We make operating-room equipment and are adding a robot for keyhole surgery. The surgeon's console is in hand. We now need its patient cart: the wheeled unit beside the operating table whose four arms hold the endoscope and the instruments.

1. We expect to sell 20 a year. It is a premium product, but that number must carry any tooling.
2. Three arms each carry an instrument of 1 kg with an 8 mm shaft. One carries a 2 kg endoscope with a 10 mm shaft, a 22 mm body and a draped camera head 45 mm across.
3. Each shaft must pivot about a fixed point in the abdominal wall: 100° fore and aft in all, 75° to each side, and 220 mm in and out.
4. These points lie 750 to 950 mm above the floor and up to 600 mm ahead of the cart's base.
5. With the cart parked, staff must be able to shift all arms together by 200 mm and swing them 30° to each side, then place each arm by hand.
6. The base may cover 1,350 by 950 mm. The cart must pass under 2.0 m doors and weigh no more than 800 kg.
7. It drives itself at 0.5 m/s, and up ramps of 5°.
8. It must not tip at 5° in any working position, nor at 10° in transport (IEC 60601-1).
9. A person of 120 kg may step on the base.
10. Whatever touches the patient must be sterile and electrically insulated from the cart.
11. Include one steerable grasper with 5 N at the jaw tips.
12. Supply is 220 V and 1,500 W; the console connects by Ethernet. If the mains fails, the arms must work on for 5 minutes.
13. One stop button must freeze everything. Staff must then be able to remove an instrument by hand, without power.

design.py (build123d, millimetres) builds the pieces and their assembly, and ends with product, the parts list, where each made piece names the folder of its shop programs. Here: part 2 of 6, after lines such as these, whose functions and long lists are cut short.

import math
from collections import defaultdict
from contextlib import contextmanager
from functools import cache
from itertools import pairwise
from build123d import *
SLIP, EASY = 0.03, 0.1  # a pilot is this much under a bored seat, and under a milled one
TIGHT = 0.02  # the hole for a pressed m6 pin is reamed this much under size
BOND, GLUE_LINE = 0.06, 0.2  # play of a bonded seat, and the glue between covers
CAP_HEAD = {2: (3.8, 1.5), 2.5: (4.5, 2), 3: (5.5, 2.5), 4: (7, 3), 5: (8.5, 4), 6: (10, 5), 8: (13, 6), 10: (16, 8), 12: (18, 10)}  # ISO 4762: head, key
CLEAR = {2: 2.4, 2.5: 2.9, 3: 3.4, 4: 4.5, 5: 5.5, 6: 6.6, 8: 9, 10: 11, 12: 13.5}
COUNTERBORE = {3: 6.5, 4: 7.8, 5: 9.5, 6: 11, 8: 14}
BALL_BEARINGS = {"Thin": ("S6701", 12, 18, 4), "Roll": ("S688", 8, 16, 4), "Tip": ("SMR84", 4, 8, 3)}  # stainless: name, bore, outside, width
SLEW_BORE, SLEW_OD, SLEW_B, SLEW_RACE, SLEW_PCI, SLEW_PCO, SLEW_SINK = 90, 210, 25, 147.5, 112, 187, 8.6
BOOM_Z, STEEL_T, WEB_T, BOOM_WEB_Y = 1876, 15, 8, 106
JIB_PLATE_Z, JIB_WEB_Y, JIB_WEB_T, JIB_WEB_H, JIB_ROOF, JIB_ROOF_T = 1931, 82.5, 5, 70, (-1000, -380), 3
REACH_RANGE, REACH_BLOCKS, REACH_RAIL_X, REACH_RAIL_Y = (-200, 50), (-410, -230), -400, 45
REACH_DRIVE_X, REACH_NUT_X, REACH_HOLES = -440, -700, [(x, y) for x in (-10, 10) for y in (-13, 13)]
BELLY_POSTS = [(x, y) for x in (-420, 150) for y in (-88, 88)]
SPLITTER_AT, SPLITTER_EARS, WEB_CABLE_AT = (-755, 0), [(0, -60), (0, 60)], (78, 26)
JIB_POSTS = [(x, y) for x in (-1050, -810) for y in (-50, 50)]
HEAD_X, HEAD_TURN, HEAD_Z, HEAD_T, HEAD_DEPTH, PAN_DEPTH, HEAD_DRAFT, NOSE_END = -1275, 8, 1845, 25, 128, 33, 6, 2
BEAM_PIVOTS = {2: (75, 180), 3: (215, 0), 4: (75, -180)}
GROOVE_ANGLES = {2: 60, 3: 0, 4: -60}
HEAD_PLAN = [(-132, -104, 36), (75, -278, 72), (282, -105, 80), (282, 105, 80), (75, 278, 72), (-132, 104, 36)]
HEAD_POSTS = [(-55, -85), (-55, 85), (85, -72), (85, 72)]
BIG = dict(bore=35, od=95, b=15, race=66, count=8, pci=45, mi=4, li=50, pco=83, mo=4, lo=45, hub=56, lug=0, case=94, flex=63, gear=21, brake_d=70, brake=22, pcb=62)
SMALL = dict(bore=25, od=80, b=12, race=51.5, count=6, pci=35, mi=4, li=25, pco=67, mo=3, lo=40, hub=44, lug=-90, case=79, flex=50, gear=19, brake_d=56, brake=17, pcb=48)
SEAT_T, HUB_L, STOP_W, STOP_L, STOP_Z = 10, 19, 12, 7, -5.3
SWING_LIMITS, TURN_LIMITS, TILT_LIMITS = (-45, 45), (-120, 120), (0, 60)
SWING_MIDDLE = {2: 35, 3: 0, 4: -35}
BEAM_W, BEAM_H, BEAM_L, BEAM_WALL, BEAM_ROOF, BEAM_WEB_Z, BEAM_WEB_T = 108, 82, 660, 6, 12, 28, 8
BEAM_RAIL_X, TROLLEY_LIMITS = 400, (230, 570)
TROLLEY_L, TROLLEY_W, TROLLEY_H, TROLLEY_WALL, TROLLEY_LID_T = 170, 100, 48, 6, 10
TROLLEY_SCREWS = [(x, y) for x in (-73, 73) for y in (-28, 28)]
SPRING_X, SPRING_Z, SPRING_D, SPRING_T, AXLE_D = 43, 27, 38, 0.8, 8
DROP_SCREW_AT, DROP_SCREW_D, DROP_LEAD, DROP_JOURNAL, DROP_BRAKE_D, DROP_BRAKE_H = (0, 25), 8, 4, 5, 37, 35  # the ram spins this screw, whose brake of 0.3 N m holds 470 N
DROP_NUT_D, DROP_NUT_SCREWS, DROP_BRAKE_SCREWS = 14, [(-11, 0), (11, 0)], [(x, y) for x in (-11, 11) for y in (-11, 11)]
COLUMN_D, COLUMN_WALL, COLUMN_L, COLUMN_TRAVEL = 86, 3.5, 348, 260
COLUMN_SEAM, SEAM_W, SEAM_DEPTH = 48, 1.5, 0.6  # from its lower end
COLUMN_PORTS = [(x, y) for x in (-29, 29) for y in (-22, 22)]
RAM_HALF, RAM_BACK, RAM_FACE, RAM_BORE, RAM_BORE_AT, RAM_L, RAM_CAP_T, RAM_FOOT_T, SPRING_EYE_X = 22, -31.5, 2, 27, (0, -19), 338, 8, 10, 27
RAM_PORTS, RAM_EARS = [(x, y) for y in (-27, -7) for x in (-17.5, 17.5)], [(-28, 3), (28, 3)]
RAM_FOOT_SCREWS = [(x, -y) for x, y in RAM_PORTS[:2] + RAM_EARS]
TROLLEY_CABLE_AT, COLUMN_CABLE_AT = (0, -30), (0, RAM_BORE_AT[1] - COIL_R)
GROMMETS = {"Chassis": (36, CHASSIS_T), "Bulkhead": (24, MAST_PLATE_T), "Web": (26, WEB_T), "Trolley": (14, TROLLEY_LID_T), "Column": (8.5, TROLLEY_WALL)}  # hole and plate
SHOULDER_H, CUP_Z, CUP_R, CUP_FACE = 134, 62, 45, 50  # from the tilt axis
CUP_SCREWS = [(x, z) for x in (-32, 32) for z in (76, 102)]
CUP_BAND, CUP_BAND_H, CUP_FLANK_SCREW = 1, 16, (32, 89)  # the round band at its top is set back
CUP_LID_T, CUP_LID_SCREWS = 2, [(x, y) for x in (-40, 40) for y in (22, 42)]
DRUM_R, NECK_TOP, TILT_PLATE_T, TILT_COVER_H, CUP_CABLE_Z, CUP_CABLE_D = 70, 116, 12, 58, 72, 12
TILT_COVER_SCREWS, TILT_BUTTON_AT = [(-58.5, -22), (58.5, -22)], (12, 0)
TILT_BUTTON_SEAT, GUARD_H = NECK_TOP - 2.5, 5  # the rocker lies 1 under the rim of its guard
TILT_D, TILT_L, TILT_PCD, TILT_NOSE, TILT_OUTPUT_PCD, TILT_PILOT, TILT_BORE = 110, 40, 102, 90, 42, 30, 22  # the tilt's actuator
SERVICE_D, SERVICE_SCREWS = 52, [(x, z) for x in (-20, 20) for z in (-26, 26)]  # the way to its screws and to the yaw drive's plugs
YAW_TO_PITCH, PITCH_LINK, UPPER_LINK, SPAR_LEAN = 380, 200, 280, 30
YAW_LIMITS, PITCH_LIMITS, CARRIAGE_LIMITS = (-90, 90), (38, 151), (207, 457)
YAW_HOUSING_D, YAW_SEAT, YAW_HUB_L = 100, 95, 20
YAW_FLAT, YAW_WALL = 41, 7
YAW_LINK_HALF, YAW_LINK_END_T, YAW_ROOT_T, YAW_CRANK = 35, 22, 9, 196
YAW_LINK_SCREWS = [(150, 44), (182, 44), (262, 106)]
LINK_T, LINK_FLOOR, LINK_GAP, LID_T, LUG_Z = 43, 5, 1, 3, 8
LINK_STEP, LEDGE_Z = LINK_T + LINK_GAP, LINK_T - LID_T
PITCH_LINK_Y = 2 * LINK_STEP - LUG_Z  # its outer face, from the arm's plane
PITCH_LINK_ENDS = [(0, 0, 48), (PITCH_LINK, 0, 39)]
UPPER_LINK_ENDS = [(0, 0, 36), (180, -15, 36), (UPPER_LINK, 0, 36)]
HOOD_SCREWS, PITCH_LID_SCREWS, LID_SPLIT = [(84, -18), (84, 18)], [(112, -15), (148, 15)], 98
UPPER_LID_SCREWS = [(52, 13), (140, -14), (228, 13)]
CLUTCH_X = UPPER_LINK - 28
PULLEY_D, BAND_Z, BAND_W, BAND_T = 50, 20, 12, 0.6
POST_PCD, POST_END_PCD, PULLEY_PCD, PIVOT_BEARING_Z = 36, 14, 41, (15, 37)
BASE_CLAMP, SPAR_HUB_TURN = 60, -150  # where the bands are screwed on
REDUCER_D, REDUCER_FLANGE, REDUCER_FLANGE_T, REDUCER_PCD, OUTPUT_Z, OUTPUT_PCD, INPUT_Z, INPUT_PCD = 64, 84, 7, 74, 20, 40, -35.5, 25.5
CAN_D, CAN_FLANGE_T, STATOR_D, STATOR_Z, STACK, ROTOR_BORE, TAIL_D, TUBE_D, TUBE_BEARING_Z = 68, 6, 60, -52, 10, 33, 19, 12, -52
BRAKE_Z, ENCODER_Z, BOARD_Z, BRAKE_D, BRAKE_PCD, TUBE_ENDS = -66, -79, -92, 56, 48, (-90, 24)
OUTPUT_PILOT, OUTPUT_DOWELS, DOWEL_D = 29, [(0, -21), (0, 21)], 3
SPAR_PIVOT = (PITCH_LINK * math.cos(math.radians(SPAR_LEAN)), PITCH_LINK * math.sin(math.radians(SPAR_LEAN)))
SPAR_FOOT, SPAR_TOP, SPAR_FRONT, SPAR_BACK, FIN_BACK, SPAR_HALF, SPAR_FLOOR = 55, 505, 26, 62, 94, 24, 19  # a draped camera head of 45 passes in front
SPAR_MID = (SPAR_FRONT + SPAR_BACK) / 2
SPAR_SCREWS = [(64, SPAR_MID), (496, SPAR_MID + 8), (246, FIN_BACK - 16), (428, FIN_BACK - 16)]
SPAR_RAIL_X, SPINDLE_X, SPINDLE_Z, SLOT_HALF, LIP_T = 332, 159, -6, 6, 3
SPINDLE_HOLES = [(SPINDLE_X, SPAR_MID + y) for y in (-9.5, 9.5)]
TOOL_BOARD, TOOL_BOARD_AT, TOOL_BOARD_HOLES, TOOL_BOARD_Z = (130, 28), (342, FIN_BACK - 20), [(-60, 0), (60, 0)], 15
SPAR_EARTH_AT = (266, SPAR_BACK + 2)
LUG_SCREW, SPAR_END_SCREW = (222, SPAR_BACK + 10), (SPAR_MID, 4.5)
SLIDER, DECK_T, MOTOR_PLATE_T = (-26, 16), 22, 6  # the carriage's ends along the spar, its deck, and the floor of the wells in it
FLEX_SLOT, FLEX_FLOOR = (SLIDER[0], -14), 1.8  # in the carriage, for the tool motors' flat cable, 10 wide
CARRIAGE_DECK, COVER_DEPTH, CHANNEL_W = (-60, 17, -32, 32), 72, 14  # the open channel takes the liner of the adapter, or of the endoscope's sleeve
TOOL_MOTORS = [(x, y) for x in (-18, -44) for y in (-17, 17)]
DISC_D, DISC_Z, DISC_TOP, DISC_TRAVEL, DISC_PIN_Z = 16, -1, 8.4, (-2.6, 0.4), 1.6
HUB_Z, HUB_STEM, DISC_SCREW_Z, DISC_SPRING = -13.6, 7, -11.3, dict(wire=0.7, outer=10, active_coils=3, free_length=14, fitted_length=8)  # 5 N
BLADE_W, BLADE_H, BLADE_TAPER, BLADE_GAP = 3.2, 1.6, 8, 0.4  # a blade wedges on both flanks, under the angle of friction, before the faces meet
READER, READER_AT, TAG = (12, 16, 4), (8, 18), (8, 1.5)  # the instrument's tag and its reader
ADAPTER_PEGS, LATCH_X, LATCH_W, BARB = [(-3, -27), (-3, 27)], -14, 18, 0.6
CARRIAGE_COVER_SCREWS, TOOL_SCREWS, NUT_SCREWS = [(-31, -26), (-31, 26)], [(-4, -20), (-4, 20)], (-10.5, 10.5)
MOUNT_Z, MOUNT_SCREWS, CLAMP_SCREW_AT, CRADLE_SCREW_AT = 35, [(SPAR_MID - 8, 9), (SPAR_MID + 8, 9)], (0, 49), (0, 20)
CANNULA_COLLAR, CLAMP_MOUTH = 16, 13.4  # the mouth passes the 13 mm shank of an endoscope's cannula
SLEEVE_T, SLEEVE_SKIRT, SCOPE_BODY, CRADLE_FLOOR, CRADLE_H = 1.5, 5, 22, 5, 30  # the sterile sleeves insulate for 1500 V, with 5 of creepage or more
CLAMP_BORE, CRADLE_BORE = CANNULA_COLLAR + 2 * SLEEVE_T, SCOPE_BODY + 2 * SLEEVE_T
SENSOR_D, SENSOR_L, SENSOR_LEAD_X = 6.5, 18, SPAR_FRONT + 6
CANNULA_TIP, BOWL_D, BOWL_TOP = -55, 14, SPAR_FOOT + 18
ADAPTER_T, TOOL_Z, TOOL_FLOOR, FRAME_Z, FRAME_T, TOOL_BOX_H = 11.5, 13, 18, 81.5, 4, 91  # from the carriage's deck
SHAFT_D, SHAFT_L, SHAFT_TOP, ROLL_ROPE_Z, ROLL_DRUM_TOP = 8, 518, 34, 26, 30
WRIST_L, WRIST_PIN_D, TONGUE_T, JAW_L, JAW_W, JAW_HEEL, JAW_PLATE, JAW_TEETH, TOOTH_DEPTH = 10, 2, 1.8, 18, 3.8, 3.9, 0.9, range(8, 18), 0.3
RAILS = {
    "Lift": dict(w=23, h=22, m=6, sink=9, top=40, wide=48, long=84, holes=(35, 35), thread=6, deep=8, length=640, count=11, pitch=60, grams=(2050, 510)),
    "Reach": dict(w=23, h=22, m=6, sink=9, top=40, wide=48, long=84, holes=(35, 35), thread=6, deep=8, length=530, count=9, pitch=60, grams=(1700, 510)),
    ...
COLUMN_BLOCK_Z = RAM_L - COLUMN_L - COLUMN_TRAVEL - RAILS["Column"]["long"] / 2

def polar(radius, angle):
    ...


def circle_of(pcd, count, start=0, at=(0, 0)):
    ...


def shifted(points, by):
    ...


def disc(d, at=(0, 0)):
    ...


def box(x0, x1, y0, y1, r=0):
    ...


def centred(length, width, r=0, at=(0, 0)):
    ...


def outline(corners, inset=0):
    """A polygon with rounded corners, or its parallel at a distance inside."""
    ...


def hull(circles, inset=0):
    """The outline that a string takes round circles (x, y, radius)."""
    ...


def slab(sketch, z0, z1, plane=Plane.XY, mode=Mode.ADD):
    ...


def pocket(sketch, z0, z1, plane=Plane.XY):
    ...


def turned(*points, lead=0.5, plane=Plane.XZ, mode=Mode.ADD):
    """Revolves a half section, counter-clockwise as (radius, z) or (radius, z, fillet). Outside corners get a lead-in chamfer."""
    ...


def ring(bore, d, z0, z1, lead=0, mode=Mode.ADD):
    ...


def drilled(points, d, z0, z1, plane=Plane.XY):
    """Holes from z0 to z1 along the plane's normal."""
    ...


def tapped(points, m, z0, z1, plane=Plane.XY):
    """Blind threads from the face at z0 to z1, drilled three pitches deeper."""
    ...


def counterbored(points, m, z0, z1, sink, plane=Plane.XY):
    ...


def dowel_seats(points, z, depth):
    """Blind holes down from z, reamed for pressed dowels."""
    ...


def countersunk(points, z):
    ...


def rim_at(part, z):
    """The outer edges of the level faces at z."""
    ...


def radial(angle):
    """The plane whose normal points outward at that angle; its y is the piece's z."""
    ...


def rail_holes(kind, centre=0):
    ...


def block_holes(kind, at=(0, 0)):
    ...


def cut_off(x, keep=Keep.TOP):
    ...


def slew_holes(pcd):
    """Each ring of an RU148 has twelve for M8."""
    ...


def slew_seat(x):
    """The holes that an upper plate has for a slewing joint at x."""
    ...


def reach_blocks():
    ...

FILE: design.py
def reach_stops():
    reach = RAILS["Reach"]["long"] / 2 + CAP_HEAD[8][0] / 2
    return [(REACH_BLOCKS[0] + REACH_RANGE[0] - reach, REACH_RAIL_Y + 19), (REACH_BLOCKS[1] + REACH_RANGE[1] + reach, REACH_RAIL_Y + 19)]


def make_boom_plate():
    with BuildPart() as plate:
        slab(box(-456, 175, -120, 120, 12), 0, STEEL_T)
        slew_seat(0)
        drilled([p for at in reach_blocks() for p in block_holes("Reach", at)], CLEAR[6], 0, STEEL_T)
        drilled(shifted(REACH_HOLES, (REACH_DRIVE_X, 0)), CLEAR[5], 0, STEEL_T)
        drilled(BELLY_POSTS, 5, 0, STEEL_T)
    return plate.part


def make_boom_web():
    with BuildPart() as web:
        slab(outline([(-445, 0, 0), (160, 0, 0), (160, 45, 10), (-20, 95, 100), (-250, 95, 100), (-445, 50, 10)]), 0, WEB_T)
        drilled([WEB_CABLE_AT], GROMMETS["Web"][0], 0, WEB_T)
    return web.part


def make_jib_plate():
    with BuildPart() as plate:
        with BuildSketch() as plan:
            add(box(HEAD_X, -120, -92, 92, 12))
            add(disc(SLEW_OD + 4, (HEAD_X, 0)))
            fillet(plan.vertices().filter_by(lambda v: HEAD_X < v.X < HEAD_X + 100), 30)
        extrude(amount=STEEL_T)
        slew_seat(HEAD_X)
        for x0, x1 in ((-1000, -800), (-640, -420), (-380, -170)):
            pocket(box(x0, x1, -24, 24, 20), 0, STEEL_T)
        drilled([(x, side * REACH_RAIL_Y) for side in (-1, 1) for x in rail_holes("Reach", REACH_RAIL_X)], 6, 0, STEEL_T)
        drilled(shifted(REACH_HOLES, (REACH_NUT_X, 0)), CLEAR[5], 0, STEEL_T)
        drilled(reach_stops(), 8, 0, STEEL_T)
        drilled(JIB_POSTS + shifted(SPLITTER_EARS, SPLITTER_AT), 5, 0, STEEL_T)
    return plate.part


def make_jib_web():
    front, rear = JIB_ROOF
    with BuildPart() as web:
        slab(outline([(-1322, 0, 0), (-135, 0, 0), (-135, 28, 10), (rear, JIB_WEB_H, 0), (front - 150, JIB_WEB_H, 100), (-1322, 45, 10)]), 0, JIB_WEB_T)
    return web.part


def make_jib_roof():
    """Closes the jib to a box against twist."""
    with BuildPart() as roof:
        slab(box(*JIB_ROOF, -JIB_WEB_Y, JIB_WEB_Y), 0, JIB_ROOF_T)
        pocket(centred(50, 138, 8, SPLITTER_AT), 0, JIB_ROOF_T)
        drilled(shifted(REACH_HOLES, (REACH_NUT_X, 0)), 11, 0, JIB_ROOF_T)
    return roof.part


def groove_bends(arm):
    """A cable groove passes between the screws of the slewing wheel, and between those of the beam's hub."""
    return polar(75, GROOVE_ANGLES[arm]), shifted([polar(-45, SWING_MIDDLE[arm])], BEAM_PIVOTS[arm])[0]


def make_head_plate():
    with BuildPart() as plate:
        slab(outline(HEAD_PLAN), 0, HEAD_T)
        fillet(rim_at(plate, HEAD_T), 8)
        drilled([(0, 0)], 60, 0, HEAD_T)
        drilled([(0, 0)], SLEW_BORE, HEAD_T, HEAD_T - 5)
        drilled(slew_holes(SLEW_PCI), 8, 0, HEAD_T)
        tapped(TROLLEY_SCREWS, 6, 0, 12)
        for arm, at in BEAM_PIVOTS.items():  # hub seats and cable grooves
            drilled([at], BIG["bore"], 0, 4)
            for start, end in pairwise([(0, 0), *groove_bends(arm), at]):
                pocket(hull([(*start, 4), (*end, 4)]), 0, 14)
            tapped(inner_holes(BIG, SWING_MIDDLE[arm], at), BIG["mi"], 0, 13)
        tapped(HEAD_POSTS, 5, 0, 11)
    return plate.part


# ======== Set-up chain
def outer_holes(size):
    return circle_of(size["pco"], size["count"])


def inner_holes(size, turn=0, at=(0, 0)):
    return circle_of(size["pci"], size["count"], turn + 180 / size["count"], at)


def stop_lug(size):
    """Stands out from a joint's hub."""
    r = size["hub"] / 2
    with BuildSketch() as lug:
        add(box(r - 4, r + STOP_L, -STOP_W / 2, STOP_W / 2, 1))
        Circle(r + STOP_L, mode=Mode.INTERSECT)
        Circle(r)
        fillet([v for v in lug.vertices() if 0 < v.X < r], 1.5)
        Circle(r - 1, mode=Mode.SUBTRACT)
    return Rot(0, 0, size["lug"]) * lug.sketch


def stop_fan(size, limits):
    """The recess in which the lug swings."""
    radius, (low, high) = size["hub"] / 2 + STOP_L + 1, limits
    with BuildSketch() as fan:
        add(outline([(0, 0, 0), *[(*polar(2 * radius, low + k * (high - low) / 4), 0) for k in range(5)]]))
        for angle in limits:
            Rectangle(2 * radius, STOP_W, rotation=angle, align=(Align.MIN, Align.CENTER))
        Circle(radius, mode=Mode.INTERSECT)
    return Rot(0, 0, size["lug"]) * fan.sketch


def joint_seat(size, limits, plane, depth):
    """Bearing seat, threads, hub hole and stop recess. The plane is the seat."""
    drilled([(0, 0)], size["od"], 0, depth, plane)
    drilled([(0, 0)], size["race"] + 4.5, 0, -0.5, plane)
    drilled([(0, 0)], size["hub"] + 2, 0, -SEAT_T, plane)
    drilled(outer_holes(size), size["mo"], 0, -SEAT_T, plane)
    pocket(stop_fan(size, limits), -SEAT_T, STOP_Z + 0.3, plane)


def make_joint_hub():
    pilot, spigot, r = (BIG["bore"] - SLIP) / 2, (BIG["bore"] - EASY) / 2, BIG["hub"] / 2
    with BuildPart() as hub:
        turned((12, -HUB_L - 3), (spigot, -HUB_L - 3), (spigot, -HUB_L), (r, -HUB_L), (r, 0), (pilot, 0), (pilot, 5), (12, 5))
        slab(stop_lug(BIG), -SEAT_T - 2, STOP_Z)
        drilled(inner_holes(BIG), CLEAR[BIG["mi"]], 0, -HUB_L)
    return hub.part


def beam_section():
    half = BEAM_W / 2
    with BuildSketch() as section:
        add(outline([(-half, 0, 2), (half, 0, 2), (half, BEAM_H, 6), (-half, BEAM_H, 6)]))
        add(box(BEAM_WALL - half, half - BEAM_WALL, -10, BEAM_WEB_Z, 3), mode=Mode.SUBTRACT)
        add(box(BEAM_WALL - half, half - BEAM_WALL, BEAM_WEB_Z + BEAM_WEB_T, BEAM_H - BEAM_ROOF, 3), mode=Mode.SUBTRACT)
    return section.sketch


def trolley_stops():
    reach = RAILS["Beam"]["long"] / 2 + CAP_HEAD[6][0] / 2
    return [(TROLLEY_LIMITS[0] - reach, 17), (TROLLEY_LIMITS[1] + reach, 17)]


def make_beam():
    seat = Plane(Pos(0, 0, BEAM_H - SEAT_T) * Rot(180, 0, 0))
    with BuildPart() as beam:
        slab(beam_section(), -50, BEAM_L, Plane.YZ)
        drilled([(0, 0)], BIG["od"] + 3, 0, BEAM_H - BEAM_ROOF)
        pocket(box(-60, 0, -40, 40, 10), 0, BEAM_WEB_Z + BEAM_WEB_T)
        joint_seat(BIG, SWING_LIMITS, seat, 3)
        web = BEAM_WEB_Z, BEAM_WEB_Z + BEAM_WEB_T
        drilled([(x, 0) for x in rail_holes("Beam", BEAM_RAIL_X)], 5, *web)
        drilled(trolley_stops(), 6, *web)
    return beam.part


def make_beam_cap():
    half, play = BEAM_W / 2, 0.1
    with BuildPart() as cap:
        slab(box(-half, half, 0, BEAM_H, 6), 0, 6)
        chamfer(rim_at(cap, 6), 2)
        plug = (BEAM_WALL - half + play, half - BEAM_WALL - play, BEAM_WEB_Z + BEAM_WEB_T + play, BEAM_H - BEAM_ROOF - play)
        slab(box(*plug, 3), -10, 0)
        pocket(box(plug[0] + 3, plug[1] - 3, plug[2] + 3, plug[3] - 3), -10, 0)
    return cap.part


def make_trolley_lid():
    with BuildPart() as lid:
        slab(centred(TROLLEY_L, TROLLEY_W, 20), 0, TROLLEY_LID_T)
        drilled(TROLLEY_SCREWS, 6, 0, TROLLEY_LID_T)
        counterbored(block_holes("Beam"), 5, 0, TROLLEY_LID_T, 3)
        drilled([TROLLEY_CABLE_AT], GROMMETS["Trolley"][0], 0, TROLLEY_LID_T)  # cable way
    return lid.part


def drop_nut_flange(margin=0):
    left, right = DROP_NUT_SCREWS
    return hull([(*left, 3.2), (0, -0.5, 7.5), (*right, 3.2), (0, 0.5, 7.5)], -margin)


def make_trolley():
    with BuildPart() as case:
        slab(centred(TROLLEY_L, TROLLEY_W, 20), 0, TROLLEY_H)
        pocket(centred(130, TROLLEY_W - 2 * TROLLEY_WALL, 9), TROLLEY_WALL, TROLLEY_H)
        for side in (-1, 1):  # for the springs' strips
            pocket(centred(8, 35, 2.2, (side * (SPRING_EYE_X - 2), 0)), 0, TROLLEY_WALL)
        pocket(Pos(*DROP_SCREW_AT) * drop_nut_flange(1), 0, TROLLEY_WALL)
        drilled(shifted(DROP_BRAKE_SCREWS, DROP_SCREW_AT), 3, 0, TROLLEY_WALL)
        drilled([COLUMN_CABLE_AT], GROMMETS["Column"][0], 0, TROLLEY_WALL)
        counterbored(TROLLEY_SCREWS, 6, 0, TROLLEY_H, 7)
        drilled(COLUMN_PORTS, CLEAR[5], 0, TROLLEY_WALL)
        drilled([(-SPRING_X, SPRING_Z), (SPRING_X, SPRING_Z)], AXLE_D - 2 * TIGHT, -TROLLEY_W / 2, TROLLEY_W / 2, Plane.XZ)
    return case.part


COLUMN_PAD = RAM_FACE + RAILS["Column"]["top"]
COLUMN_SCREWS = [(x, z) for z, x in block_holes("Column", (COLUMN_BLOCK_Z, 0))]


def column_section():
    """Two pads for the rail's carriage, with a shoulder beside them. The drop's nut runs between them."""
    with BuildSketch() as section:
        Circle(COLUMN_D / 2)
        with BuildSketch(mode=Mode.SUBTRACT):
            Circle(COLUMN_D / 2 - COLUMN_WALL)
            add([box(x0, x1, COLUMN_PAD, COLUMN_D) for x0, x1 in ((-COLUMN_D, -9.5), (9.5, COLUMN_D))], mode=Mode.SUBTRACT)
        with Locations(*COLUMN_PORTS):
            Circle(5.5)
        shoulder = -RAILS["Column"]["wide"] / 2
        add(box(shoulder - 7, shoulder, COLUMN_PAD - 11, COLUMN_PAD - 3))
        fillet(max(section.face().inner_wires(), key=lambda wire: wire.length).vertices(), 0.8)
        with Locations(*COLUMN_PORTS):
            Circle(2.1, mode=Mode.SUBTRACT)
    return section.sketch


def make_column():
    seam = COLUMN_SEAM - COLUMN_L
    with BuildPart() as column:
        slab(column_section(), -COLUMN_L, 0)
        ring(COLUMN_D - 2 * SEAM_DEPTH, COLUMN_D + 2, seam, seam + SEAM_W, mode=Mode.SUBTRACT)
        drilled(COLUMN_PORTS, 5, 0, -18)
        drilled(COLUMN_SCREWS, CLEAR[5], COLUMN_PAD, COLUMN_D / 2, radial(90))
        drilled(COLUMN_SCREWS, 10, COLUMN_PAD + 5, COLUMN_D / 2, radial(90))
    return column.part


def ram_section():
    with BuildSketch() as section:
        add(box(-RAM_HALF, RAM_HALF, RAM_BACK, RAM_FACE, 4))
        for x, y in RAM_EARS:
            add(hull([(x, y, 5), (x - math.copysign(10, x), y - 8, 5)]))
        add(disc(RAM_BORE + 7, RAM_BORE_AT))
        add(disc(RAM_BORE, RAM_BORE_AT), mode=Mode.SUBTRACT)
        with Locations(*RAM_PORTS, *RAM_EARS):
            Circle(2.1, mode=Mode.SUBTRACT)
    return section.sketch


def make_ram():
    with BuildPart() as ram:
        slab(ram_section(), 0, RAM_L)
        drilled(RAM_PORTS[:2] + RAM_EARS, 5, 0, 18)
        drilled(RAM_PORTS, 5, RAM_L, RAM_L - 18)
        drilled([(0, z) for z in rail_holes("Column", RAM_L / 2)], 5, RAM_BORE_AT[1], RAM_FACE, radial(90))
    return ram.part


def make_ram_cap():
    """Takes the ends of the balance springs and the drop's nut, passes the cable's coil, and lands on the rail's carriage.."""
    nut_y = DROP_SCREW_AT[1]
    with BuildPart() as cap:
        slab(centred(2 * SPRING_EYE_X, 28, 3), 0, RAM_CAP_T)
        slab(hull([(*RAM_PORTS[0], 5.7), (*RAM_BORE_AT, RAM_BORE / 2 + 3), (*RAM_PORTS[1], 5.7), (15, -5, 5.7), (-15, -5, 5.7)]), 0, RAM_CAP_T)
        slab(hull([(-12, 10, 4), (12, 10, 4), (12, nut_y, 4), (0, nut_y, 9), (-12, nut_y, 4)]), 0, RAM_CAP_T)
        counterbored(RAM_PORTS, 5, RAM_CAP_T, 0, 4)
        drilled([RAM_BORE_AT], RAM_BORE, 0, RAM_CAP_T)
        drilled([DROP_SCREW_AT], DROP_NUT_D, 0, RAM_CAP_T)
        drilled(shifted(DROP_NUT_SCREWS, DROP_SCREW_AT), 3, 0, RAM_CAP_T)
        for angle in (0, 180):
            tapped([(0, RAM_CAP_T / 2)], 4, SPRING_EYE_X, SPRING_EYE_X - 9, radial(angle))
    return cap.part


def make_ram_foot():
    """Along z from the turn bearing's seat; it hangs upside down."""
    pilot, r, face = (SMALL["bore"] - SLIP) / 2, SMALL["hub"] / 2, -SEAT_T - 1
    with BuildPart() as foot:
        turned((10, face), (14, face - RAM_FOOT_T), (40, face - RAM_FOOT_T), (40, face), (r, face), (r, 0), (pilot, 0), (pilot, 4), (10, 4))
        slab(stop_lug(SMALL), face, STOP_Z)
        counterbored(RAM_FOOT_SCREWS, 5, face, face - RAM_FOOT_T, 5.5)
        tapped(inner_holes(SMALL), SMALL["mi"], 0, -13.5)
    return foot.part


CUP_SEAT = Pos(0, 0, SHOULDER_H - SEAT_T) * Rot(0, 180, 0)


def cup_outline(inset=0):
    return hull([(0, 0, CUP_R), (CUP_R - 4, CUP_FACE - 4, 4), (4 - CUP_R, CUP_FACE - 4, 4)], inset)


def make_turn_cup():
    with BuildPart() as cup:
        slab(cup_outline(), CUP_Z + CUP_LID_T, SHOULDER_H - CUP_BAND_H)
        slab(disc(2 * (CUP_R - CUP_BAND)), SHOULDER_H - CUP_BAND_H, SHOULDER_H)
        fillet(rim_at(cup, SHOULDER_H), 3)
        tapped([CUP_FLANK_SCREW], 4, CUP_R, CUP_R - 8, radial(0))
        drilled([(0, 0)], SMALL["od"] + 2, CUP_Z, SHOULDER_H - SEAT_T - 10)
        tapped(CUP_LID_SCREWS, 3, CUP_Z + CUP_LID_T, CUP_Z + 9)
        joint_seat(SMALL, TURN_LIMITS, Plane(CUP_SEAT), 10)
        tapped(CUP_SCREWS, 6, CUP_FACE, CUP_FACE - 16, radial(90))
        drilled([(0, CUP_CABLE_Z)], CUP_CABLE_D, 0, CUP_FACE, radial(90))
    return cup.part


def make_turn_cup_lid():
    with BuildPart() as lid:
        slab(cup_outline(0.3), 0, CUP_LID_T)
        countersunk(CUP_LID_SCREWS, CUP_LID_T)
    return lid.part


TILT_HOLES, TILT_OUTPUT_HOLES = circle_of(TILT_PCD, 8, 22.5), circle_of(TILT_OUTPUT_PCD, 8, 22.5)


def drum_outline(inset=0):
    corner = CUP_R - 12, NECK_TOP - 12
    return hull([(0, 0, DRUM_R), (*corner, 12), (-corner[0], corner[1], 12)], inset)


def make_tilt_plate():
    """Its z points away from the column, its y up."""
    with BuildPart() as plate:
        slab(drum_outline(), 0, TILT_PLATE_T)
        drilled([(0, 0)], TILT_NOSE, 0, TILT_PLATE_T)
        drilled(TILT_HOLES, 4, 0, TILT_PLATE_T)
        drilled(CUP_SCREWS, CLEAR[6], 0, TILT_PLATE_T)
        drilled([(0, CUP_CABLE_Z)], 14, 0, TILT_PLATE_T)
        drilled(TILT_COVER_SCREWS, 4, 0, TILT_PLATE_T)
    return plate.part


def make_tilt_cover():
    with BuildPart() as cover:
        with BuildPart():
            slab(disc(2 * DRUM_R), 0, TILT_COVER_H)
            fillet(edges().sort_by(Axis.Z)[-1], 10)
        with BuildPart() as neck:
            slab(drum_outline(0.5), 0, 34)
            fillet(rim_at(neck, 34), 10)
        turned((0, 0), (DRUM_R - 2.5, 0), (DRUM_R - 2.5, TILT_COVER_H - 2.5, 7.5), (0, TILT_COVER_H - 2.5), lead=0, mode=Mode.SUBTRACT)
        with BuildPart(mode=Mode.SUBTRACT) as room:
            slab(drum_outline(3), 0, 31.5)
            fillet(rim_at(room, 31.5), 7.5)
        for at in TILT_COVER_SCREWS:
            slab(disc(14, at), 0, TILT_COVER_H - 8)
        counterbored(TILT_COVER_SCREWS, 4, TILT_COVER_H, 0, TILT_COVER_H - 30)
        slab(centred(24, 36, 7, TILT_BUTTON_AT), TILT_BUTTON_SEAT - 2.5, TILT_BUTTON_SEAT + GUARD_H, Plane.ZX)  # guard of the tilt button
        pocket(centred(19, 31, 5, TILT_BUTTON_AT), TILT_BUTTON_SEAT, TILT_BUTTON_SEAT + GUARD_H, Plane.ZX)
        drilled([TILT_BUTTON_AT], 12.2, TILT_BUTTON_SEAT - 5, TILT_BUTTON_SEAT, Plane.ZX)
    return cover.part


# ======== Drive module
OUTPUT_HOLES = circle_of(OUTPUT_PCD, 12, 15)


def make_motor_housing():
    with BuildPart() as can:
        turned((18, BRAKE_Z), (CAN_D / 2 - EASY / 2, BRAKE_Z), (CAN_D / 2 - EASY / 2, -CAN_FLANGE_T), (REDUCER_FLANGE / 2, -CAN_FLANGE_T), (REDUCER_FLANGE / 2, 0), (REDUCER_D / 2, 0),
               (REDUCER_D / 2, -30), ((STATOR_D + BOND) / 2, -30), ((STATOR_D + BOND) / 2, STATOR_Z), (28.6, STATOR_Z), (28.6, BRAKE_Z + 6), (18, BRAKE_Z + 6))
        drilled(circle_of(REDUCER_PCD, 6, 30), CLEAR[3], 0, -CAN_FLANGE_T)
        drilled(circle_of(BRAKE_PCD, 3, 90), 3, BRAKE_Z, BRAKE_Z + 6)
        drilled([(0, -BRAKE_PCD / 2)], 7, BRAKE_Z, BRAKE_Z + 6)  # motor leads
        tapped([(0, -CAN_FLANGE_T / 2)], 3, REDUCER_FLANGE / 2, REDUCER_FLANGE / 2 - 6.3, radial(180))  # holds the heel of a pitch hood
    return can.part


ROTOR_SHAFT_END = STATOR_Z - 3


def make_rotor_shaft():
    """A ball bearing in its bore centres the cable tube inside the motor."""
    seat, tail, bore = (ROTOR_BORE - BOND) / 2, (TAIL_D - BOND) / 2, (BALL_BEARINGS["Thin"][2] + TIGHT) / 2
    with BuildPart() as shaft:
        turned((7.7, ENCODER_Z - 4), (tail, ENCODER_Z - 4), (tail, ROTOR_SHAFT_END), (seat, ROTOR_SHAFT_END), (seat, STATOR_Z + STACK), (19, STATOR_Z + STACK),
               (19, INPUT_Z + 3), (16, INPUT_Z + 3), (16, INPUT_Z), (bore, INPUT_Z), (bore, TUBE_BEARING_Z), (7.7, TUBE_BEARING_Z))
        drilled(circle_of(INPUT_PCD, 3), CLEAR[3], INPUT_Z, ROTOR_SHAFT_END)
    return shaft.part


def make_tube_bush():
    """Carries the cable tube on the reducer's output, and centres the hub or pulley, which slides off it."""
    bore, pilot = (TUBE_D - SLIP) / 2, (OUTPUT_PILOT - SLIP) / 2
    with BuildPart() as bush:
        turned((bore, 6), (8.5, 6), (8.5, OUTPUT_Z - 2), (pilot, OUTPUT_Z - 2), (pilot, TUBE_ENDS[1]), (bore, TUBE_ENDS[1]), lead=0.3)
    return bush.part


def make_cable_tube():
    """Ground to h5 for bush, bearing and encoder ring."""
    with BuildPart() as tube:
        ring(TUBE_D - 2, TUBE_D, *TUBE_ENDS)
    return tube.part


# ======== Remote-centre arm
def yaw_housing_blank():
    r, mouth, face = YAW_HOUSING_D / 2, YAW_SEAT + REDUCER_FLANGE_T, YAW_SEAT - CAN_FLANGE_T
    with BuildPart() as blank:
        turned((0, -r), (r, -r, 25), (r, mouth), (43, mouth), (43, face), (CAN_D / 2, face), (CAN_D / 2, 27), (30, 27), (30, -27), (0, -27))
    return blank.part


def make_yaw_housing():
    """Its z is the yaw axis, from the tilt axis."""
    r, face, side = YAW_HOUSING_D / 2, YAW_SEAT - CAN_FLANGE_T, radial(90)
    with BuildPart() as housing:
        add(yaw_housing_blank())
        pocket(box(-r, r, -r, 76), YAW_FLAT, r, side)
        pocket(box(-r, r, -r, 40), -r, -YAW_FLAT, side)
        drilled([(0, 0)], TILT_PILOT, 0, YAW_FLAT, side)
        drilled([(0, 0)], SERVICE_D, -YAW_FLAT, YAW_FLAT - YAW_WALL, side)
        drilled(TILT_OUTPUT_HOLES, CLEAR[5], 0, YAW_FLAT, side)
        tapped(SERVICE_SCREWS, 3, -YAW_FLAT, 7 - YAW_FLAT, side)
        tapped(circle_of(REDUCER_PCD, 6), 3, face, face - 8.5)
    return housing.part


def make_service_lid():
    with BuildPart() as lid:
        slab(centred(SERVICE_D + 4, 66, 8), 0, CUP_LID_T)
        countersunk(SERVICE_SCREWS, CUP_LID_T)
    return lid.part


def make_yaw_hub():
    top = OUTPUT_Z + YAW_HUB_L
    with BuildPart() as hub:
        turned((OUTPUT_PILOT / 2, OUTPUT_Z), (27, OUTPUT_Z), (27, OUTPUT_Z - 1.5), (43, OUTPUT_Z - 1.5), (43, REDUCER_FLANGE_T + 1), (YAW_HOUSING_D / 2, REDUCER_FLANGE_T + 1),
               (YAW_HOUSING_D / 2, top - 14, 20), (44, top), (OUTPUT_PILOT / 2, top))
        dowel_seats(OUTPUT_DOWELS, top, 6)
        drilled(OUTPUT_HOLES, CLEAR[3], OUTPUT_Z, top)
    return hub.part


YAW_ROOT_X, YAW_INNER = YAW_SEAT + OUTPUT_Z + YAW_HUB_L, PITCH_LINK_Y + LINK_GAP
YAW_END, YAW_OUTER = YAW_TO_PITCH + YAW_LINK_HALF + 12, YAW_INNER + YAW_LINK_END_T
YAW_LINK_PLAN = [(YAW_ROOT_X - 30, -YAW_LINK_HALF, 12), (YAW_CRANK, -YAW_LINK_HALF, 25), (YAW_CRANK, YAW_INNER, 25), (YAW_END, YAW_INNER, 10.5), (YAW_END, YAW_OUTER, 10.5),
                 (YAW_TO_PITCH - 36, YAW_OUTER, 40), (250, YAW_INNER + 48, 200), (150, YAW_INNER + 48, 50), (YAW_ROOT_X - 30, 10, 12)]

@cache
def yaw_link_half():
    """The cranked link above its parting, in the arm's own axes."""
    half = YAW_LINK_HALF
    with BuildPart() as link:
        slab(outline(YAW_LINK_PLAN), 0, half)
        fillet(rim_at(link, half), 10)
        slab(hull([(0, 0, half + 1), (YAW_TO_PITCH, 0, half + 1)]), -200, 200, Plane.XZ, Mode.INTERSECT)
        cut_off(YAW_ROOT_X)
        back = YAW_ROOT_X + YAW_ROOT_T
        pocket(outline([(back, -29, 6), (YAW_CRANK - 5, -29, 20), (YAW_CRANK - 5, 34, 6), (174, 34, 6), (174, 54, 6), (YAW_CRANK - 5, 54, 6), (YAW_CRANK - 5, YAW_INNER + 5, 25),
                        (312, YAW_INNER + 5, 6), (312, YAW_INNER + 18, 6), (254, YAW_INNER + 18, 7), (254, YAW_INNER + 42, 6), (156, YAW_INNER + 43, 45), (back, 54, 6), (158, 54, 6), (158, 34, 6), (back, 34, 6)]), 0, half - 6)
        pocket(hull([(305, YAW_INNER + 12, 5.5), (YAW_TO_PITCH, YAW_INNER + 12, 5.5)]), 0, 4)  # cable way
        pocket(box(YAW_TO_PITCH - 12, YAW_TO_PITCH + 7, 60, YAW_INNER + 17.5, 5.5), 0, 5)
        pocket(box(YAW_ROOT_X, back, -6, 6), 0, 5)
        drilled(OUTPUT_HOLES[:6], CLEAR[3], YAW_ROOT_X, back, Plane.YZ)
        drilled(OUTPUT_HOLES[:6], COUNTERBORE[3], back, YAW_CRANK, Plane.YZ)  # the screws go in here
        counterbored(shifted(OUTPUT_HOLES[:6], (YAW_TO_PITCH, 0)), 3, -YAW_OUTER, -YAW_INNER, 6, Plane.XZ)
        drilled(OUTPUT_DOWELS[1:], DOWEL_D + SLIP, YAW_ROOT_X, back, Plane.YZ)
        drilled(shifted(OUTPUT_DOWELS[1:], (YAW_TO_PITCH, 0)), DOWEL_D + SLIP, -YAW_INNER, -YAW_INNER - 8, Plane.XZ)
    return link.part


def make_upper_yaw_link():
    with BuildPart() as link:
        add(yaw_link_half())
        tapped(YAW_LINK_SCREWS, 4, 0, 13)
    return link.part


def make_lower_yaw_link():
    with BuildPart() as link:
        add(yaw_link_half())
        counterbored(YAW_LINK_SCREWS, 4, YAW_LINK_HALF, 0, 10)
        mirror(about=Plane.XY, mode=Mode.REPLACE)
    return link.part


def link_tray(ends):
    """A link's body with the rebate for its lid; x runs from joint to joint."""
    with BuildPart() as tray:
        slab(hull(ends), 0, LINK_T)
        fillet(rim_at(tray, 0), 6)
        fillet(rim_at(tray, LINK_T), 2)
        pocket(hull(ends, 3), LEDGE_Z, LINK_T)
    return tray.part


def post_seat(x):
    drilled([(x, 0)], 46, LINK_FLOOR, LINK_FLOOR - 1)
    drilled(circle_of(POST_PCD, 4, 45, (x, 0)), CLEAR[4], 0, LINK_FLOOR)


def make_pitch_link():
    seat, room = (REDUCER_D + EASY) / 2, 33.6
    with BuildPart() as link:
        add(link_tray(PITCH_LINK_ENDS))
        pocket(hull([(room - seat, 0, room), (PITCH_LINK, 0, room)]), LINK_FLOOR, LEDGE_Z)
        for side, at in zip((-1, 1), HOOD_SCREWS):  # ribs between the band's two runs, whose ends and the rear wall centre the reducer
            slab(hull([(*polar(REDUCER_PCD / 2, side * 30), REDUCER_PCD / 2 - seat), (*at, 4.5)]), LINK_FLOOR, LEDGE_Z)
        for at in PITCH_LID_SCREWS:
            slab(disc(11, at), LINK_FLOOR, LEDGE_Z)
        tapped(circle_of(REDUCER_PCD, 6, 30) + HOOD_SCREWS + PITCH_LID_SCREWS, 3, LEDGE_Z, LEDGE_Z - 9)
        drilled([(0, 0)], PULLEY_D + 2, 0, LINK_FLOOR)
        post_seat(PITCH_LINK)
    return link.part


def make_pitch_link_lid():
    with BuildPart() as lid:
        slab(hull(PITCH_LINK_ENDS, 3.4), 0, LID_T)
        cut_off(LID_SPLIT + 0.4)
        drilled([(PITCH_LINK, 0)], PULLEY_D + 2, 0, LID_T)
        countersunk(PITCH_LID_SCREWS, LID_T)
    return lid.part


HOOD_HEEL_Z = REDUCER_FLANGE_T + CAN_FLANGE_T / 2


def make_pitch_hood():
    """Covers the pitch drive; its ramp leads the harness back into the link."""
    r, height, wall = PITCH_LINK_ENDS[0][2] - 3.4, 126, 2
    rows = [(0, 58, 16), (44, 48, 18), (87, 30, 22), (height, 12, 33.5)]  # height, and the ramp's centre and radius there

    def skin(inset):
        with BuildPart() as body:
            loft([Plane.XY.offset(z - inset * (z == height)) * hull([(0, 0, r), (x, 0, ramp)], inset) for z, x, ramp in rows])
            fillet(rim_at(body, height - inset), 12 - inset)
        return body.part

    with BuildPart() as hood:
        slab(hull(PITCH_LINK_ENDS, 3.3), 0, LID_T)
        cut_off(LID_SPLIT - 0.4, Keep.BOTTOM)
        add(skin(0))
        add(skin(wall), mode=Mode.SUBTRACT)
        slab(box(1 - r, -REDUCER_FLANGE / 2 - 0.1, -4, 4), 0, HOOD_HEEL_Z + 4)  # pad under the heel's screw
        drilled([(0, HOOD_HEEL_Z)], CLEAR[3], 40, 50, radial(180))
        countersunk(HOOD_SCREWS, LID_T)
    return hood.part


def make_upper_link():
    with BuildPart() as link:
        add(link_tray(UPPER_LINK_ENDS))
        pocket(hull(UPPER_LINK_ENDS, 5), LINK_FLOOR, LEDGE_Z)
        for at in UPPER_LID_SCREWS:
            slab(disc(11, at), LINK_FLOOR, LEDGE_Z)
        tapped(UPPER_LID_SCREWS, 3, LEDGE_Z, LEDGE_Z - 9)
        drilled([(0, 0)], 29, 0, LINK_FLOOR)
        drilled(circle_of(PULLEY_PCD, 4, 45), CLEAR[4], 0, LINK_FLOOR)
        drilled(circle_of(PULLEY_PCD, 2), DOWEL_D + SLIP, 0, LINK_FLOOR)
        post_seat(UPPER_LINK)
        drilled([(-CLUTCH_X, LINK_T / 2)], 12.1, 25, 40, radial(90))
    return link.part


def make_upper_link_lid():
    with BuildPart() as lid:
        slab(hull(UPPER_LINK_ENDS, 3.4), 0, LID_T)
        drilled([(UPPER_LINK, 0)], PULLEY_D + 2, 0, LID_T)
        countersunk(UPPER_LID_SCREWS, LID_T)
    return lid.part


POST_END = LINK_STEP + 2


def make_pivot_post():
    foot, journal = 23 - SLIP / 2, 10
    with BuildPart() as post:
        turned((4, LINK_FLOOR - 1), (foot, LINK_FLOOR - 1), (foot, 13), (11.8, 13), (11.8, PIVOT_BEARING_Z[0]), (journal, PIVOT_BEARING_Z[0]), (journal, POST_END), (4, POST_END), lead=0.3)
        drilled(circle_of(POST_PCD, 4, 45), 4, LINK_FLOOR - 1, 13)
        tapped(circle_of(POST_END_PCD, 4, 45), 3, POST_END, POST_END - 7)
        dowel_seats(circle_of(POST_END_PCD, 2), POST_END, 6)  # dowels carry the elbow pulley's torque
        drilled([(0, 8.7)], 6.2, 0, 23, radial(180))  # cable way
    return post.part


def band_clamp_hole(z, angle):
    tapped([(0, z)], 4, PULLEY_D / 2, PULLEY_D / 2 - 5.4, radial(angle))


def make_hub_pulley():
    """Runs on a post's bearings, and carries the next link.."""
    with BuildPart() as hub:
        turned((14.5, 13.5), (PULLEY_D / 2, 13.5), (PULLEY_D / 2, LINK_STEP), (16, LINK_STEP), (16, PIVOT_BEARING_Z[0]), (14.5, PIVOT_BEARING_Z[0]), lead=0.3)
        tapped(circle_of(PULLEY_PCD, 4, 45), 4, LINK_STEP, LINK_STEP - 9)
        dowel_seats(circle_of(PULLEY_PCD, 2), LINK_STEP, 7)
        band_clamp_hole(BAND_Z, 90)
    return hub.part


def make_bearing_spacer():
    """Faced on assembly to set the bearings' preload.."""
    with BuildPart() as spacer:
        ring(28, 31.8, PIVOT_BEARING_Z[0] + 7, PIVOT_BEARING_Z[1], lead=0.3)
    return spacer.part


ELBOW_PULLEY_TOP = LINK_STEP + BAND_Z + 6.5


def make_elbow_pulley():
    """Stands on the pitch link's post, inside the upper link.."""
    low = LINK_STEP + BAND_Z - 6.5
    with BuildPart() as pulley:
        turned((4, POST_END), (10.02, POST_END), (10.02, LINK_STEP), (11.8, LINK_STEP), (11.8, low), (PULLEY_D / 2, low), (PULLEY_D / 2, ELBOW_PULLEY_TOP), (4, ELBOW_PULLEY_TOP), lead=0.3)
        drilled(circle_of(POST_END_PCD, 4, 45), CLEAR[3], POST_END, ELBOW_PULLEY_TOP)
        drilled(circle_of(POST_END_PCD, 2), DOWEL_D + SLIP, POST_END, ELBOW_PULLEY_TOP)
        band_clamp_hole(LINK_STEP + BAND_Z, 90)
    return pulley.part


def make_post_retainer():
    with BuildPart() as cap:
        turned((4, POST_END), (10.02, POST_END), (10.02, LINK_STEP), (11.8, LINK_STEP), (11.8, POST_END + 3), (4, POST_END + 3), lead=0.3)
        drilled(circle_of(POST_END_PCD, 4, 45), CLEAR[3], POST_END, POST_END + 3)
    return cap.part


PITCH_SEAT = LEDGE_Z + REDUCER_FLANGE_T  # the pitch reducer's seat, from the link's outer face


def make_base_pulley():
    """Joins the pitch reducer's output to the yaw link.."""
    top = PITCH_SEAT + LINK_GAP
    with BuildPart() as pulley:
        ring(OUTPUT_PILOT, PULLEY_D, OUTPUT_Z, top, lead=0.5)
        dowel_seats(OUTPUT_DOWELS, top, 6)
        drilled(OUTPUT_HOLES, CLEAR[3], OUTPUT_Z, top)
        band_clamp_hole(PITCH_SEAT - BAND_Z, BASE_CLAMP)
    return pulley.part


# ======== Spar and carriage
SPAR_HEAD = [(SPAR_FOOT, SPAR_FRONT, 7), (SPAR_TOP, SPAR_FRONT, 7), (SPAR_TOP, SPAR_BACK, 7), (462, SPAR_BACK, 12), (440, FIN_BACK, 16)]
SPAR_BODY = SPAR_HEAD + [(235, FIN_BACK, 16), (213, SPAR_BACK, 12), (SPAR_FOOT, SPAR_BACK, 7)]
SPAR_WITH_LUG = SPAR_HEAD + [(262, FIN_BACK, 40), (161, 144, 34), (95, SPAR_BACK, 40), (SPAR_FOOT, SPAR_BACK, 7)]
SLOT = (CARRIAGE_LIMITS[0] + SLIDER[0], CARRIAGE_LIMITS[1] + SLIDER[1])
LUG_CABLE = (268, FIN_BACK - 18)


def spar_room():
    front, back = SPAR_FRONT + 3.5, SPAR_BACK - 3.5
    return outline([(72, front, 5.5), (490, front, 5.5), (490, back, 5.5), (418, back, 3), (418, FIN_BACK - 4, 5.5), (256, FIN_BACK - 4, 5.5), (256, back, 3), (72, back, 5.5)])


def make_spar():
    with BuildPart() as spar:
        slab(outline(SPAR_WITH_LUG), LUG_Z, SPAR_HALF)
        fillet(rim_at(spar, SPAR_HALF), 5)
        slab(outline(SPAR_BODY), 0, LUG_Z)
        pocket(spar_room(), 0, SPAR_FLOOR)
        for at in shifted(TOOL_BOARD_HOLES, TOOL_BOARD_AT):
            slab(disc(8, at), TOOL_BOARD_Z, SPAR_FLOOR)
        pocket(box(*SLOT, 0, SPAR_MID), 0, SLOT_HALF)
        drilled([SPAR_PIVOT], 51, SPAR_HALF, LUG_Z + LINK_FLOOR)
        pocket(hull([(*SPAR_PIVOT, 5.5), (*LUG_CABLE, 5.5)]), LUG_Z + LINK_FLOOR, SPAR_HALF)  # cable way
        drilled([SPAR_PIVOT], 29, LUG_Z, SPAR_HALF)
        drilled(circle_of(PULLEY_PCD, 4, 45 + SPAR_HUB_TURN, SPAR_PIVOT), CLEAR[4], LUG_Z, LUG_Z + LINK_FLOOR)
        drilled(circle_of(PULLEY_PCD, 2, SPAR_HUB_TURN, SPAR_PIVOT), DOWEL_D + SLIP, LUG_Z, LUG_Z + LINK_FLOOR)
        drilled([(x, SPAR_MID) for x in rail_holes("Spar", SPAR_RAIL_X)] + SPINDLE_HOLES + shifted(TOOL_BOARD_HOLES, TOOL_BOARD_AT), 3, TOOL_BOARD_Z, SPAR_HALF)
        tapped(SPAR_SCREWS, 3, 0, 9)
        tapped([LUG_SCREW], 3, SPAR_HALF, SPAR_HALF - 9)
        drilled([SPAR_EARTH_AT], 4, SPAR_FLOOR, SPAR_HALF)
        tapped(MOUNT_SCREWS, 4, SPAR_FOOT, SPAR_FOOT + 12, Plane.YZ)
        tapped([SPAR_END_SCREW], 4, SPAR_TOP, SPAR_TOP - 8, Plane.YZ)
    return spar.part


def make_spar_cover():
    with BuildPart() as cover:
        slab(outline(SPAR_BODY), -SPAR_HALF, 0)
        fillet(rim_at(cover, -SPAR_HALF), 5)
        pocket(spar_room(), 3 - SPAR_HALF, 0)
        pocket(box(*SLOT, 0, SPAR_MID), -SLOT_HALF, 0)
        pocket(box(SPAR_FOOT, SPAR_FOOT + 25, SENSOR_LEAD_X - 2.5, SENSOR_LEAD_X + 2.5), -2.5, 0)  # for the cannula sensor's lead
        counterbored(SPAR_SCREWS, 3, -SPAR_HALF, 0, 6)
    return cover.part


def make_slot_lip():
    with BuildPart() as lip:
        slab(box(SLOT[0] + 0.5, SLOT[1] - 0.5, SPAR_FRONT - 0.5, SPAR_FRONT + 3.5), 0, LIP_T)
    return lip.part


def make_lug_cap():
    with BuildPart() as cap:
        slab(hull([(*SPAR_PIVOT, 29), (*LUG_SCREW, 9), (*LUG_CABLE, 9)]), 0, 5)
        chamfer(rim_at(cap, 5), 2)
        slab(disc(50.4, SPAR_PIVOT), -2, 0)
        drilled([SPAR_PIVOT], 46, -2, 3)
        drilled([LUG_SCREW], CLEAR[3], 0, 5)
    return cap.part


def channel(width):
    """From the instrument's axis out to the carriage's front."""
    return hull([(0, 0, width / 2), (CARRIAGE_DECK[0] - 10, 0, width / 2)])


def latch_notches(depth):
    return [centred(LATCH_W + 1, 10, 0, (LATCH_X, side * (CARRIAGE_DECK[3] - depth + 5))) for side in (-1, 1)]


def make_carriage():
    """Its z runs up the spar, its x back toward the links."""
    face, (low, top) = SPAR_FLOOR - RAILS["Spar"]["top"], SLIDER
    with BuildPart() as carriage:
        slab(box(SPAR_MID - 13.5, SPAR_MID + 13.5, -16, face, 1), low, top)
        slab(box(CHANNEL_W / 2 + 2, SPAR_MID, -2.5, 2.5), low, top)
        slab(box(*CARRIAGE_DECK, 10) - channel(CHANNEL_W), top - DECK_T, top)
        drilled([(SPAR_MID, SPINDLE_Z)], 14, low, top)
        tapped([(SPAR_MID + x, SPINDLE_Z) for x in NUT_SCREWS], 3, low, low + 8)
        drilled([(SPAR_MID + x, z) for z, x in block_holes("Spar")], CLEAR[3], -face, 16, Plane.XZ)
        pocket(box(0, SPAR_BACK, FLEX_FLOOR, face), *FLEX_SLOT)
        drilled(ADAPTER_PEGS, 4.2, top, top - 6)
        drilled(TOOL_MOTORS, DISC_D + 1, top, top - DECK_T + MOTOR_PLATE_T)
        for x, y in TOOL_MOTORS:  # the key's way to the hubs' set screws
            drilled([(x, top + DISC_SCREW_Z)], 3, -y, -2 * y, Plane.XZ)
        pocket(centred(READER[0] + 0.4, READER[1] + 0.4, 3.2, READER_AT), top - READER[2], top)
        drilled([READER_AT], CLEAR[3], top, top - DECK_T)
        drilled(TOOL_MOTORS, 6.1, top, top - DECK_T)
        drilled([p for at in TOOL_MOTORS for p in circle_of(12, 2, 0, at)], CLEAR[2], top, top - DECK_T)
        counterbored(CARRIAGE_COVER_SCREWS, 3, top, top - DECK_T, DECK_T - MOTOR_PLATE_T)
        tapped(TOOL_SCREWS, 3, top, top - 8)
    return carriage.part


def make_carriage_cover():
    x0, x1, y0, y1 = CARRIAGE_DECK
    with BuildPart() as cover:
        slab(box(*CARRIAGE_DECK, 10), -COVER_DEPTH, 0)
        chamfer(rim_at(cover, -COVER_DEPTH), 3)
        pocket(box(x0 + 2, x1 - 2, y0 + 2, y1 - 2, 8) - channel(CHANNEL_W + 3.2), 3 - COVER_DEPTH, 0)
        pocket(channel(CHANNEL_W), -COVER_DEPTH, 0)
        for x, y in CARRIAGE_COVER_SCREWS:
            slab(centred(8, 9, 2, (x, y + math.copysign(0.5, y))), 3 - COVER_DEPTH, 0)
        drilled(CARRIAGE_COVER_SCREWS, 2.3, 0, -10)
        pocket(box(x1 - 3, x1, -5, 5), SLIDER[0] - SLIDER[1] + DECK_T - 0.5, 0)
        for notch in latch_notches(2):  # for the adapter's hooks
            pocket(notch, -3, 0)
    return cover.part


def blade_half(depth):
    return BLADE_W / 2 - depth * math.tan(math.radians(BLADE_TAPER))


def wedge(root, depth):
    return outline([(-blade_half(depth), root - depth, 0), (blade_half(depth), root - depth, 0), (BLADE_W / 2, root, 0), (-BLADE_W / 2, root, 0)])


def drive_slot(top):
    pocket(wedge(top + BLADE_GAP, BLADE_H + BLADE_GAP), -DISC_D, DISC_D, Plane.YZ)


def drive_blade(root):
    """Cuts all but a blade away under the level of its root."""
    pocket(box(-DISC_D, DISC_D, root - BLADE_H, root) - wedge(root, BLADE_H), -DISC_D, DISC_D, Plane.YZ)


SPRING_SEAT = DISC_Z - DISC_SPRING["fitted_length"]


def make_disc_hub():
    """From the top of the carriage's deck. Its cross pin drives the disc and ends the disc's travel.."""
    stem = (HUB_STEM - SLIP) / 2
    with BuildPart() as hub:
        turned((1.5, HUB_Z), (7, HUB_Z), (7, SPRING_SEAT), (stem, SPRING_SEAT), (stem, DISC_PIN_Z + 2), (1.5, DISC_PIN_Z + 2), lead=0)
        chamfer(rim_at(hub, DISC_PIN_Z + 2), 0.3)
        drilled([(0, DISC_SCREW_Z)], 2.5, -DISC_D, DISC_D, radial(90))  # set screw on the shaft's flat
        drilled([(0, DISC_PIN_Z)], WRIST_PIN_D - TIGHT, -DISC_D, DISC_D, radial(90))
    return hub.part


def make_disc_spring():
    with BuildPart() as spring:
        ring(DISC_SPRING["outer"] - 2 * DISC_SPRING["wire"], DISC_SPRING["outer"], 0, DISC_SPRING["fitted_length"])
    return spring.part


def disc_pin_slot():
    return hull([(0, DISC_PIN_Z - travel, (WRIST_PIN_D + SLIP) / 2) for travel in DISC_TRAVEL])


def make_tool_disc():
    """It gives way until the motor has turned its slot under the adapter's blade. Its spring then wedges both couplings."""
    with BuildPart() as coupling:
        ring(0, DISC_D, DISC_Z, DISC_TOP, lead=0.3)
        drilled([(0, 0)], HUB_STEM, DISC_Z, DISC_TOP)
        drive_slot(DISC_TOP)
        pocket(disc_pin_slot(), -DISC_D, DISC_D, Plane.XZ)
    return coupling.part


def keyhole(d, mouth):
    return disc(d) + box(-25, 0, -mouth / 2, mouth / 2)


def make_cannula_clamp():
    """Its z runs up the spar. The fork, lined by its sleeve, goes sideways over a placed cannula's shank and up onto its collar. Its sensor sees the collar through the sleeve."""
    sensor_z = CLAMP_SCREW_AT[1]
    with BuildPart() as clamp:
        slab(hull([(0, 0, CLAMP_BORE / 2 + 4), (SPAR_MID, 0, 19)]), MOUNT_Z + 8, SPAR_FOOT)
        slab(disc(37, (SPAR_MID, 0)), MOUNT_Z, MOUNT_Z + 8)
        fillet(rim_at(clamp, MOUNT_Z), 2)
        pocket(keyhole(CLAMP_BORE, CLAMP_MOUTH + 2 * SLEEVE_T), MOUNT_Z, SPAR_FOOT)
        counterbored(MOUNT_SCREWS, 4, MOUNT_Z, SPAR_FOOT, 5)
        drilled([CLAMP_SCREW_AT], 4, 0, CLAMP_BORE, Plane.XZ)
        drilled([(0, sensor_z)], SENSOR_D + EASY, 0, SENSOR_LEAD_X + 3, Plane.YZ)
        drilled([(SENSOR_LEAD_X, 0)], 5, SPAR_FOOT, sensor_z)
    return clamp.part


def make_cannula_sleeve():
    """Sterile and insulating, with the drape sealed to its rim. The thumb screw stays under the drape, and squeezes the sleeve's two thin jaws onto the collar.."""
    low, rim = MOUNT_Z + 8 - SLEEVE_SKIRT, disc(CLAMP_BORE + 14)
    with BuildPart() as sleeve:
        slab(keyhole(CLAMP_BORE - EASY, CLAMP_MOUTH + 2 * SLEEVE_T - 0.4) & rim, low, SPAR_FOOT)
        slab(rim, SPAR_FOOT, SPAR_FOOT + SLEEVE_T)
        pocket(keyhole(CANNULA_COLLAR - 2 * EASY, CLAMP_MOUTH), low, SPAR_FOOT + SLEEVE_T)
    return sleeve.part


def make_camera_cradle():
    """Takes the endoscope's sleeve, under a thumb screw.."""
    r = CRADLE_BORE / 2
    with BuildPart() as cradle:
        slab(box(-24, CARRIAGE_DECK[1], -27, 27, 8), 0, CRADLE_FLOOR)
        slab(hull([(0, 0, r + 3), (0.5 - r, 0, 6)]), 0, CRADLE_H)
        drilled([CRADLE_SCREW_AT], 4, 0, 20, radial(180))
        drilled([(0, 0)], CRADLE_BORE, CRADLE_FLOOR, CRADLE_H)
        drilled([(0, 0)], CHANNEL_W, 0, CRADLE_FLOOR)
        drilled(TOOL_SCREWS, CLEAR[3], 0, CRADLE_FLOOR)
    return cradle.part


def make_scope_sleeve():
    """Sterile and insulating, with the drape sealed to both ends. The thumb screw squeezes its cup onto the 22 mm body of a 10 mm endoscope.."""
    cup, body, liner, bore = CRADLE_BORE / 2 - EASY, SCOPE_BODY / 2 + EASY, CHANNEL_W / 2 - 0.3, LINER_BORE / 2
    low, floor, top = -DECK_T - COVER_DEPTH - SLEEVE_SKIRT, CRADLE_FLOOR + SLEEVE_T, CRADLE_H + SLEEVE_T
    with BuildPart() as sleeve:
        turned((bore, low), (liner, low), (liner, CRADLE_FLOOR), (cup, CRADLE_FLOOR), (cup, CRADLE_H + 0.3), (cup + 6, CRADLE_H + 0.3), (cup + 6, top), (body, top), (body, floor), (bore, floor), lead=0.3)
    return sleeve.part


# ======== Cannula, sterile adapter and instrument
def make_cannula():
    bore, collar, bowl = SHAFT_D / 2 + 0.25, (CANNULA_COLLAR - EASY) / 2, BOWL_D / 2
    with BuildPart() as cannula:
        turned((bore, CANNULA_TIP), (5.5, CANNULA_TIP), (5.5, MOUNT_Z), (collar, MOUNT_Z + 3), (collar, SPAR_FOOT + SLEEVE_T), (12, SPAR_FOOT + SLEEVE_T), (12, BOWL_TOP),
               (bowl, BOWL_TOP), (bowl, BOWL_TOP - 10), (bore, BOWL_TOP - 16), lead=0.3)
    return cannula.part


def latches(*section):
    """One on each flank; the section as (out from the flank, z)."""
    for side in (-1, 1):
        slab(outline([(side * (CARRIAGE_DECK[3] + y), z, 0) for y, z in section[::side]]), LATCH_X - LATCH_W / 2, LATCH_X + LATCH_W / 2, Plane.YZ)


LINER_BORE, CATCH_Z, DISC_FLANGE_D, DISC_BOSS_D, DISC_BOSS_TOP = CHANNEL_W - 3.4, ADAPTER_T - 1.5, DISC_D + 2.4, DISC_D - 1, TOOL_Z - BLADE_GAP


def make_sterile_adapter():
    """Hooks onto the carriage and stays there. The arm's drape is sealed to its flange, and its liner keeps the shaft off the robot."""
    x0, x1, y0, y1 = CARRIAGE_DECK
    under = -DECK_T - 0.05
    with BuildPart() as adapter:
        slab(box(*CARRIAGE_DECK, 10), 0, ADAPTER_T)
        slab(box(x0 - 4, x1, y0 - 4, y1 + 4, 10), 0, 1.2)
        slab(channel(CHANNEL_W - 0.6) & box(*CARRIAGE_DECK), -DECK_T - COVER_DEPTH - 1, 0)
        pocket(channel(LINER_BORE), -2 * COVER_DEPTH, ADAPTER_T)
        drilled(TOOL_MOTORS, DISC_D + 0.8, 0, ADAPTER_T)
        drilled(TOOL_MOTORS, DISC_FLANGE_D + 0.6, DISC_TOP - 0.2, ADAPTER_T)
        for at in ADAPTER_PEGS:
            slab(disc(4, at), -4, 0)
        for notch in latch_notches(BARB + 0.2):
            pocket(notch, 0, 3)
            pocket(notch, CATCH_Z - 2.5, CATCH_Z)
        latches((0, 5.5), (0, 3), (0.3, 3), (0.3, under), (-BARB, under), (-BARB, under - 0.5), (1.6, under - 5), (2.8, under - 4.4), (1.6, under - 1.5), (1.6, 5.5))
    return adapter.part


def make_adapter_lid():
    with BuildPart() as lid:
        slab(box(*CARRIAGE_DECK, 10) - channel(LINER_BORE), ADAPTER_T, TOOL_Z)
        drilled(TOOL_MOTORS, DISC_BOSS_D + 0.6, ADAPTER_T, TOOL_Z)
        for notch in latch_notches(BARB + 0.2):
            pocket(notch, ADAPTER_T, TOOL_Z)
    return lid.part
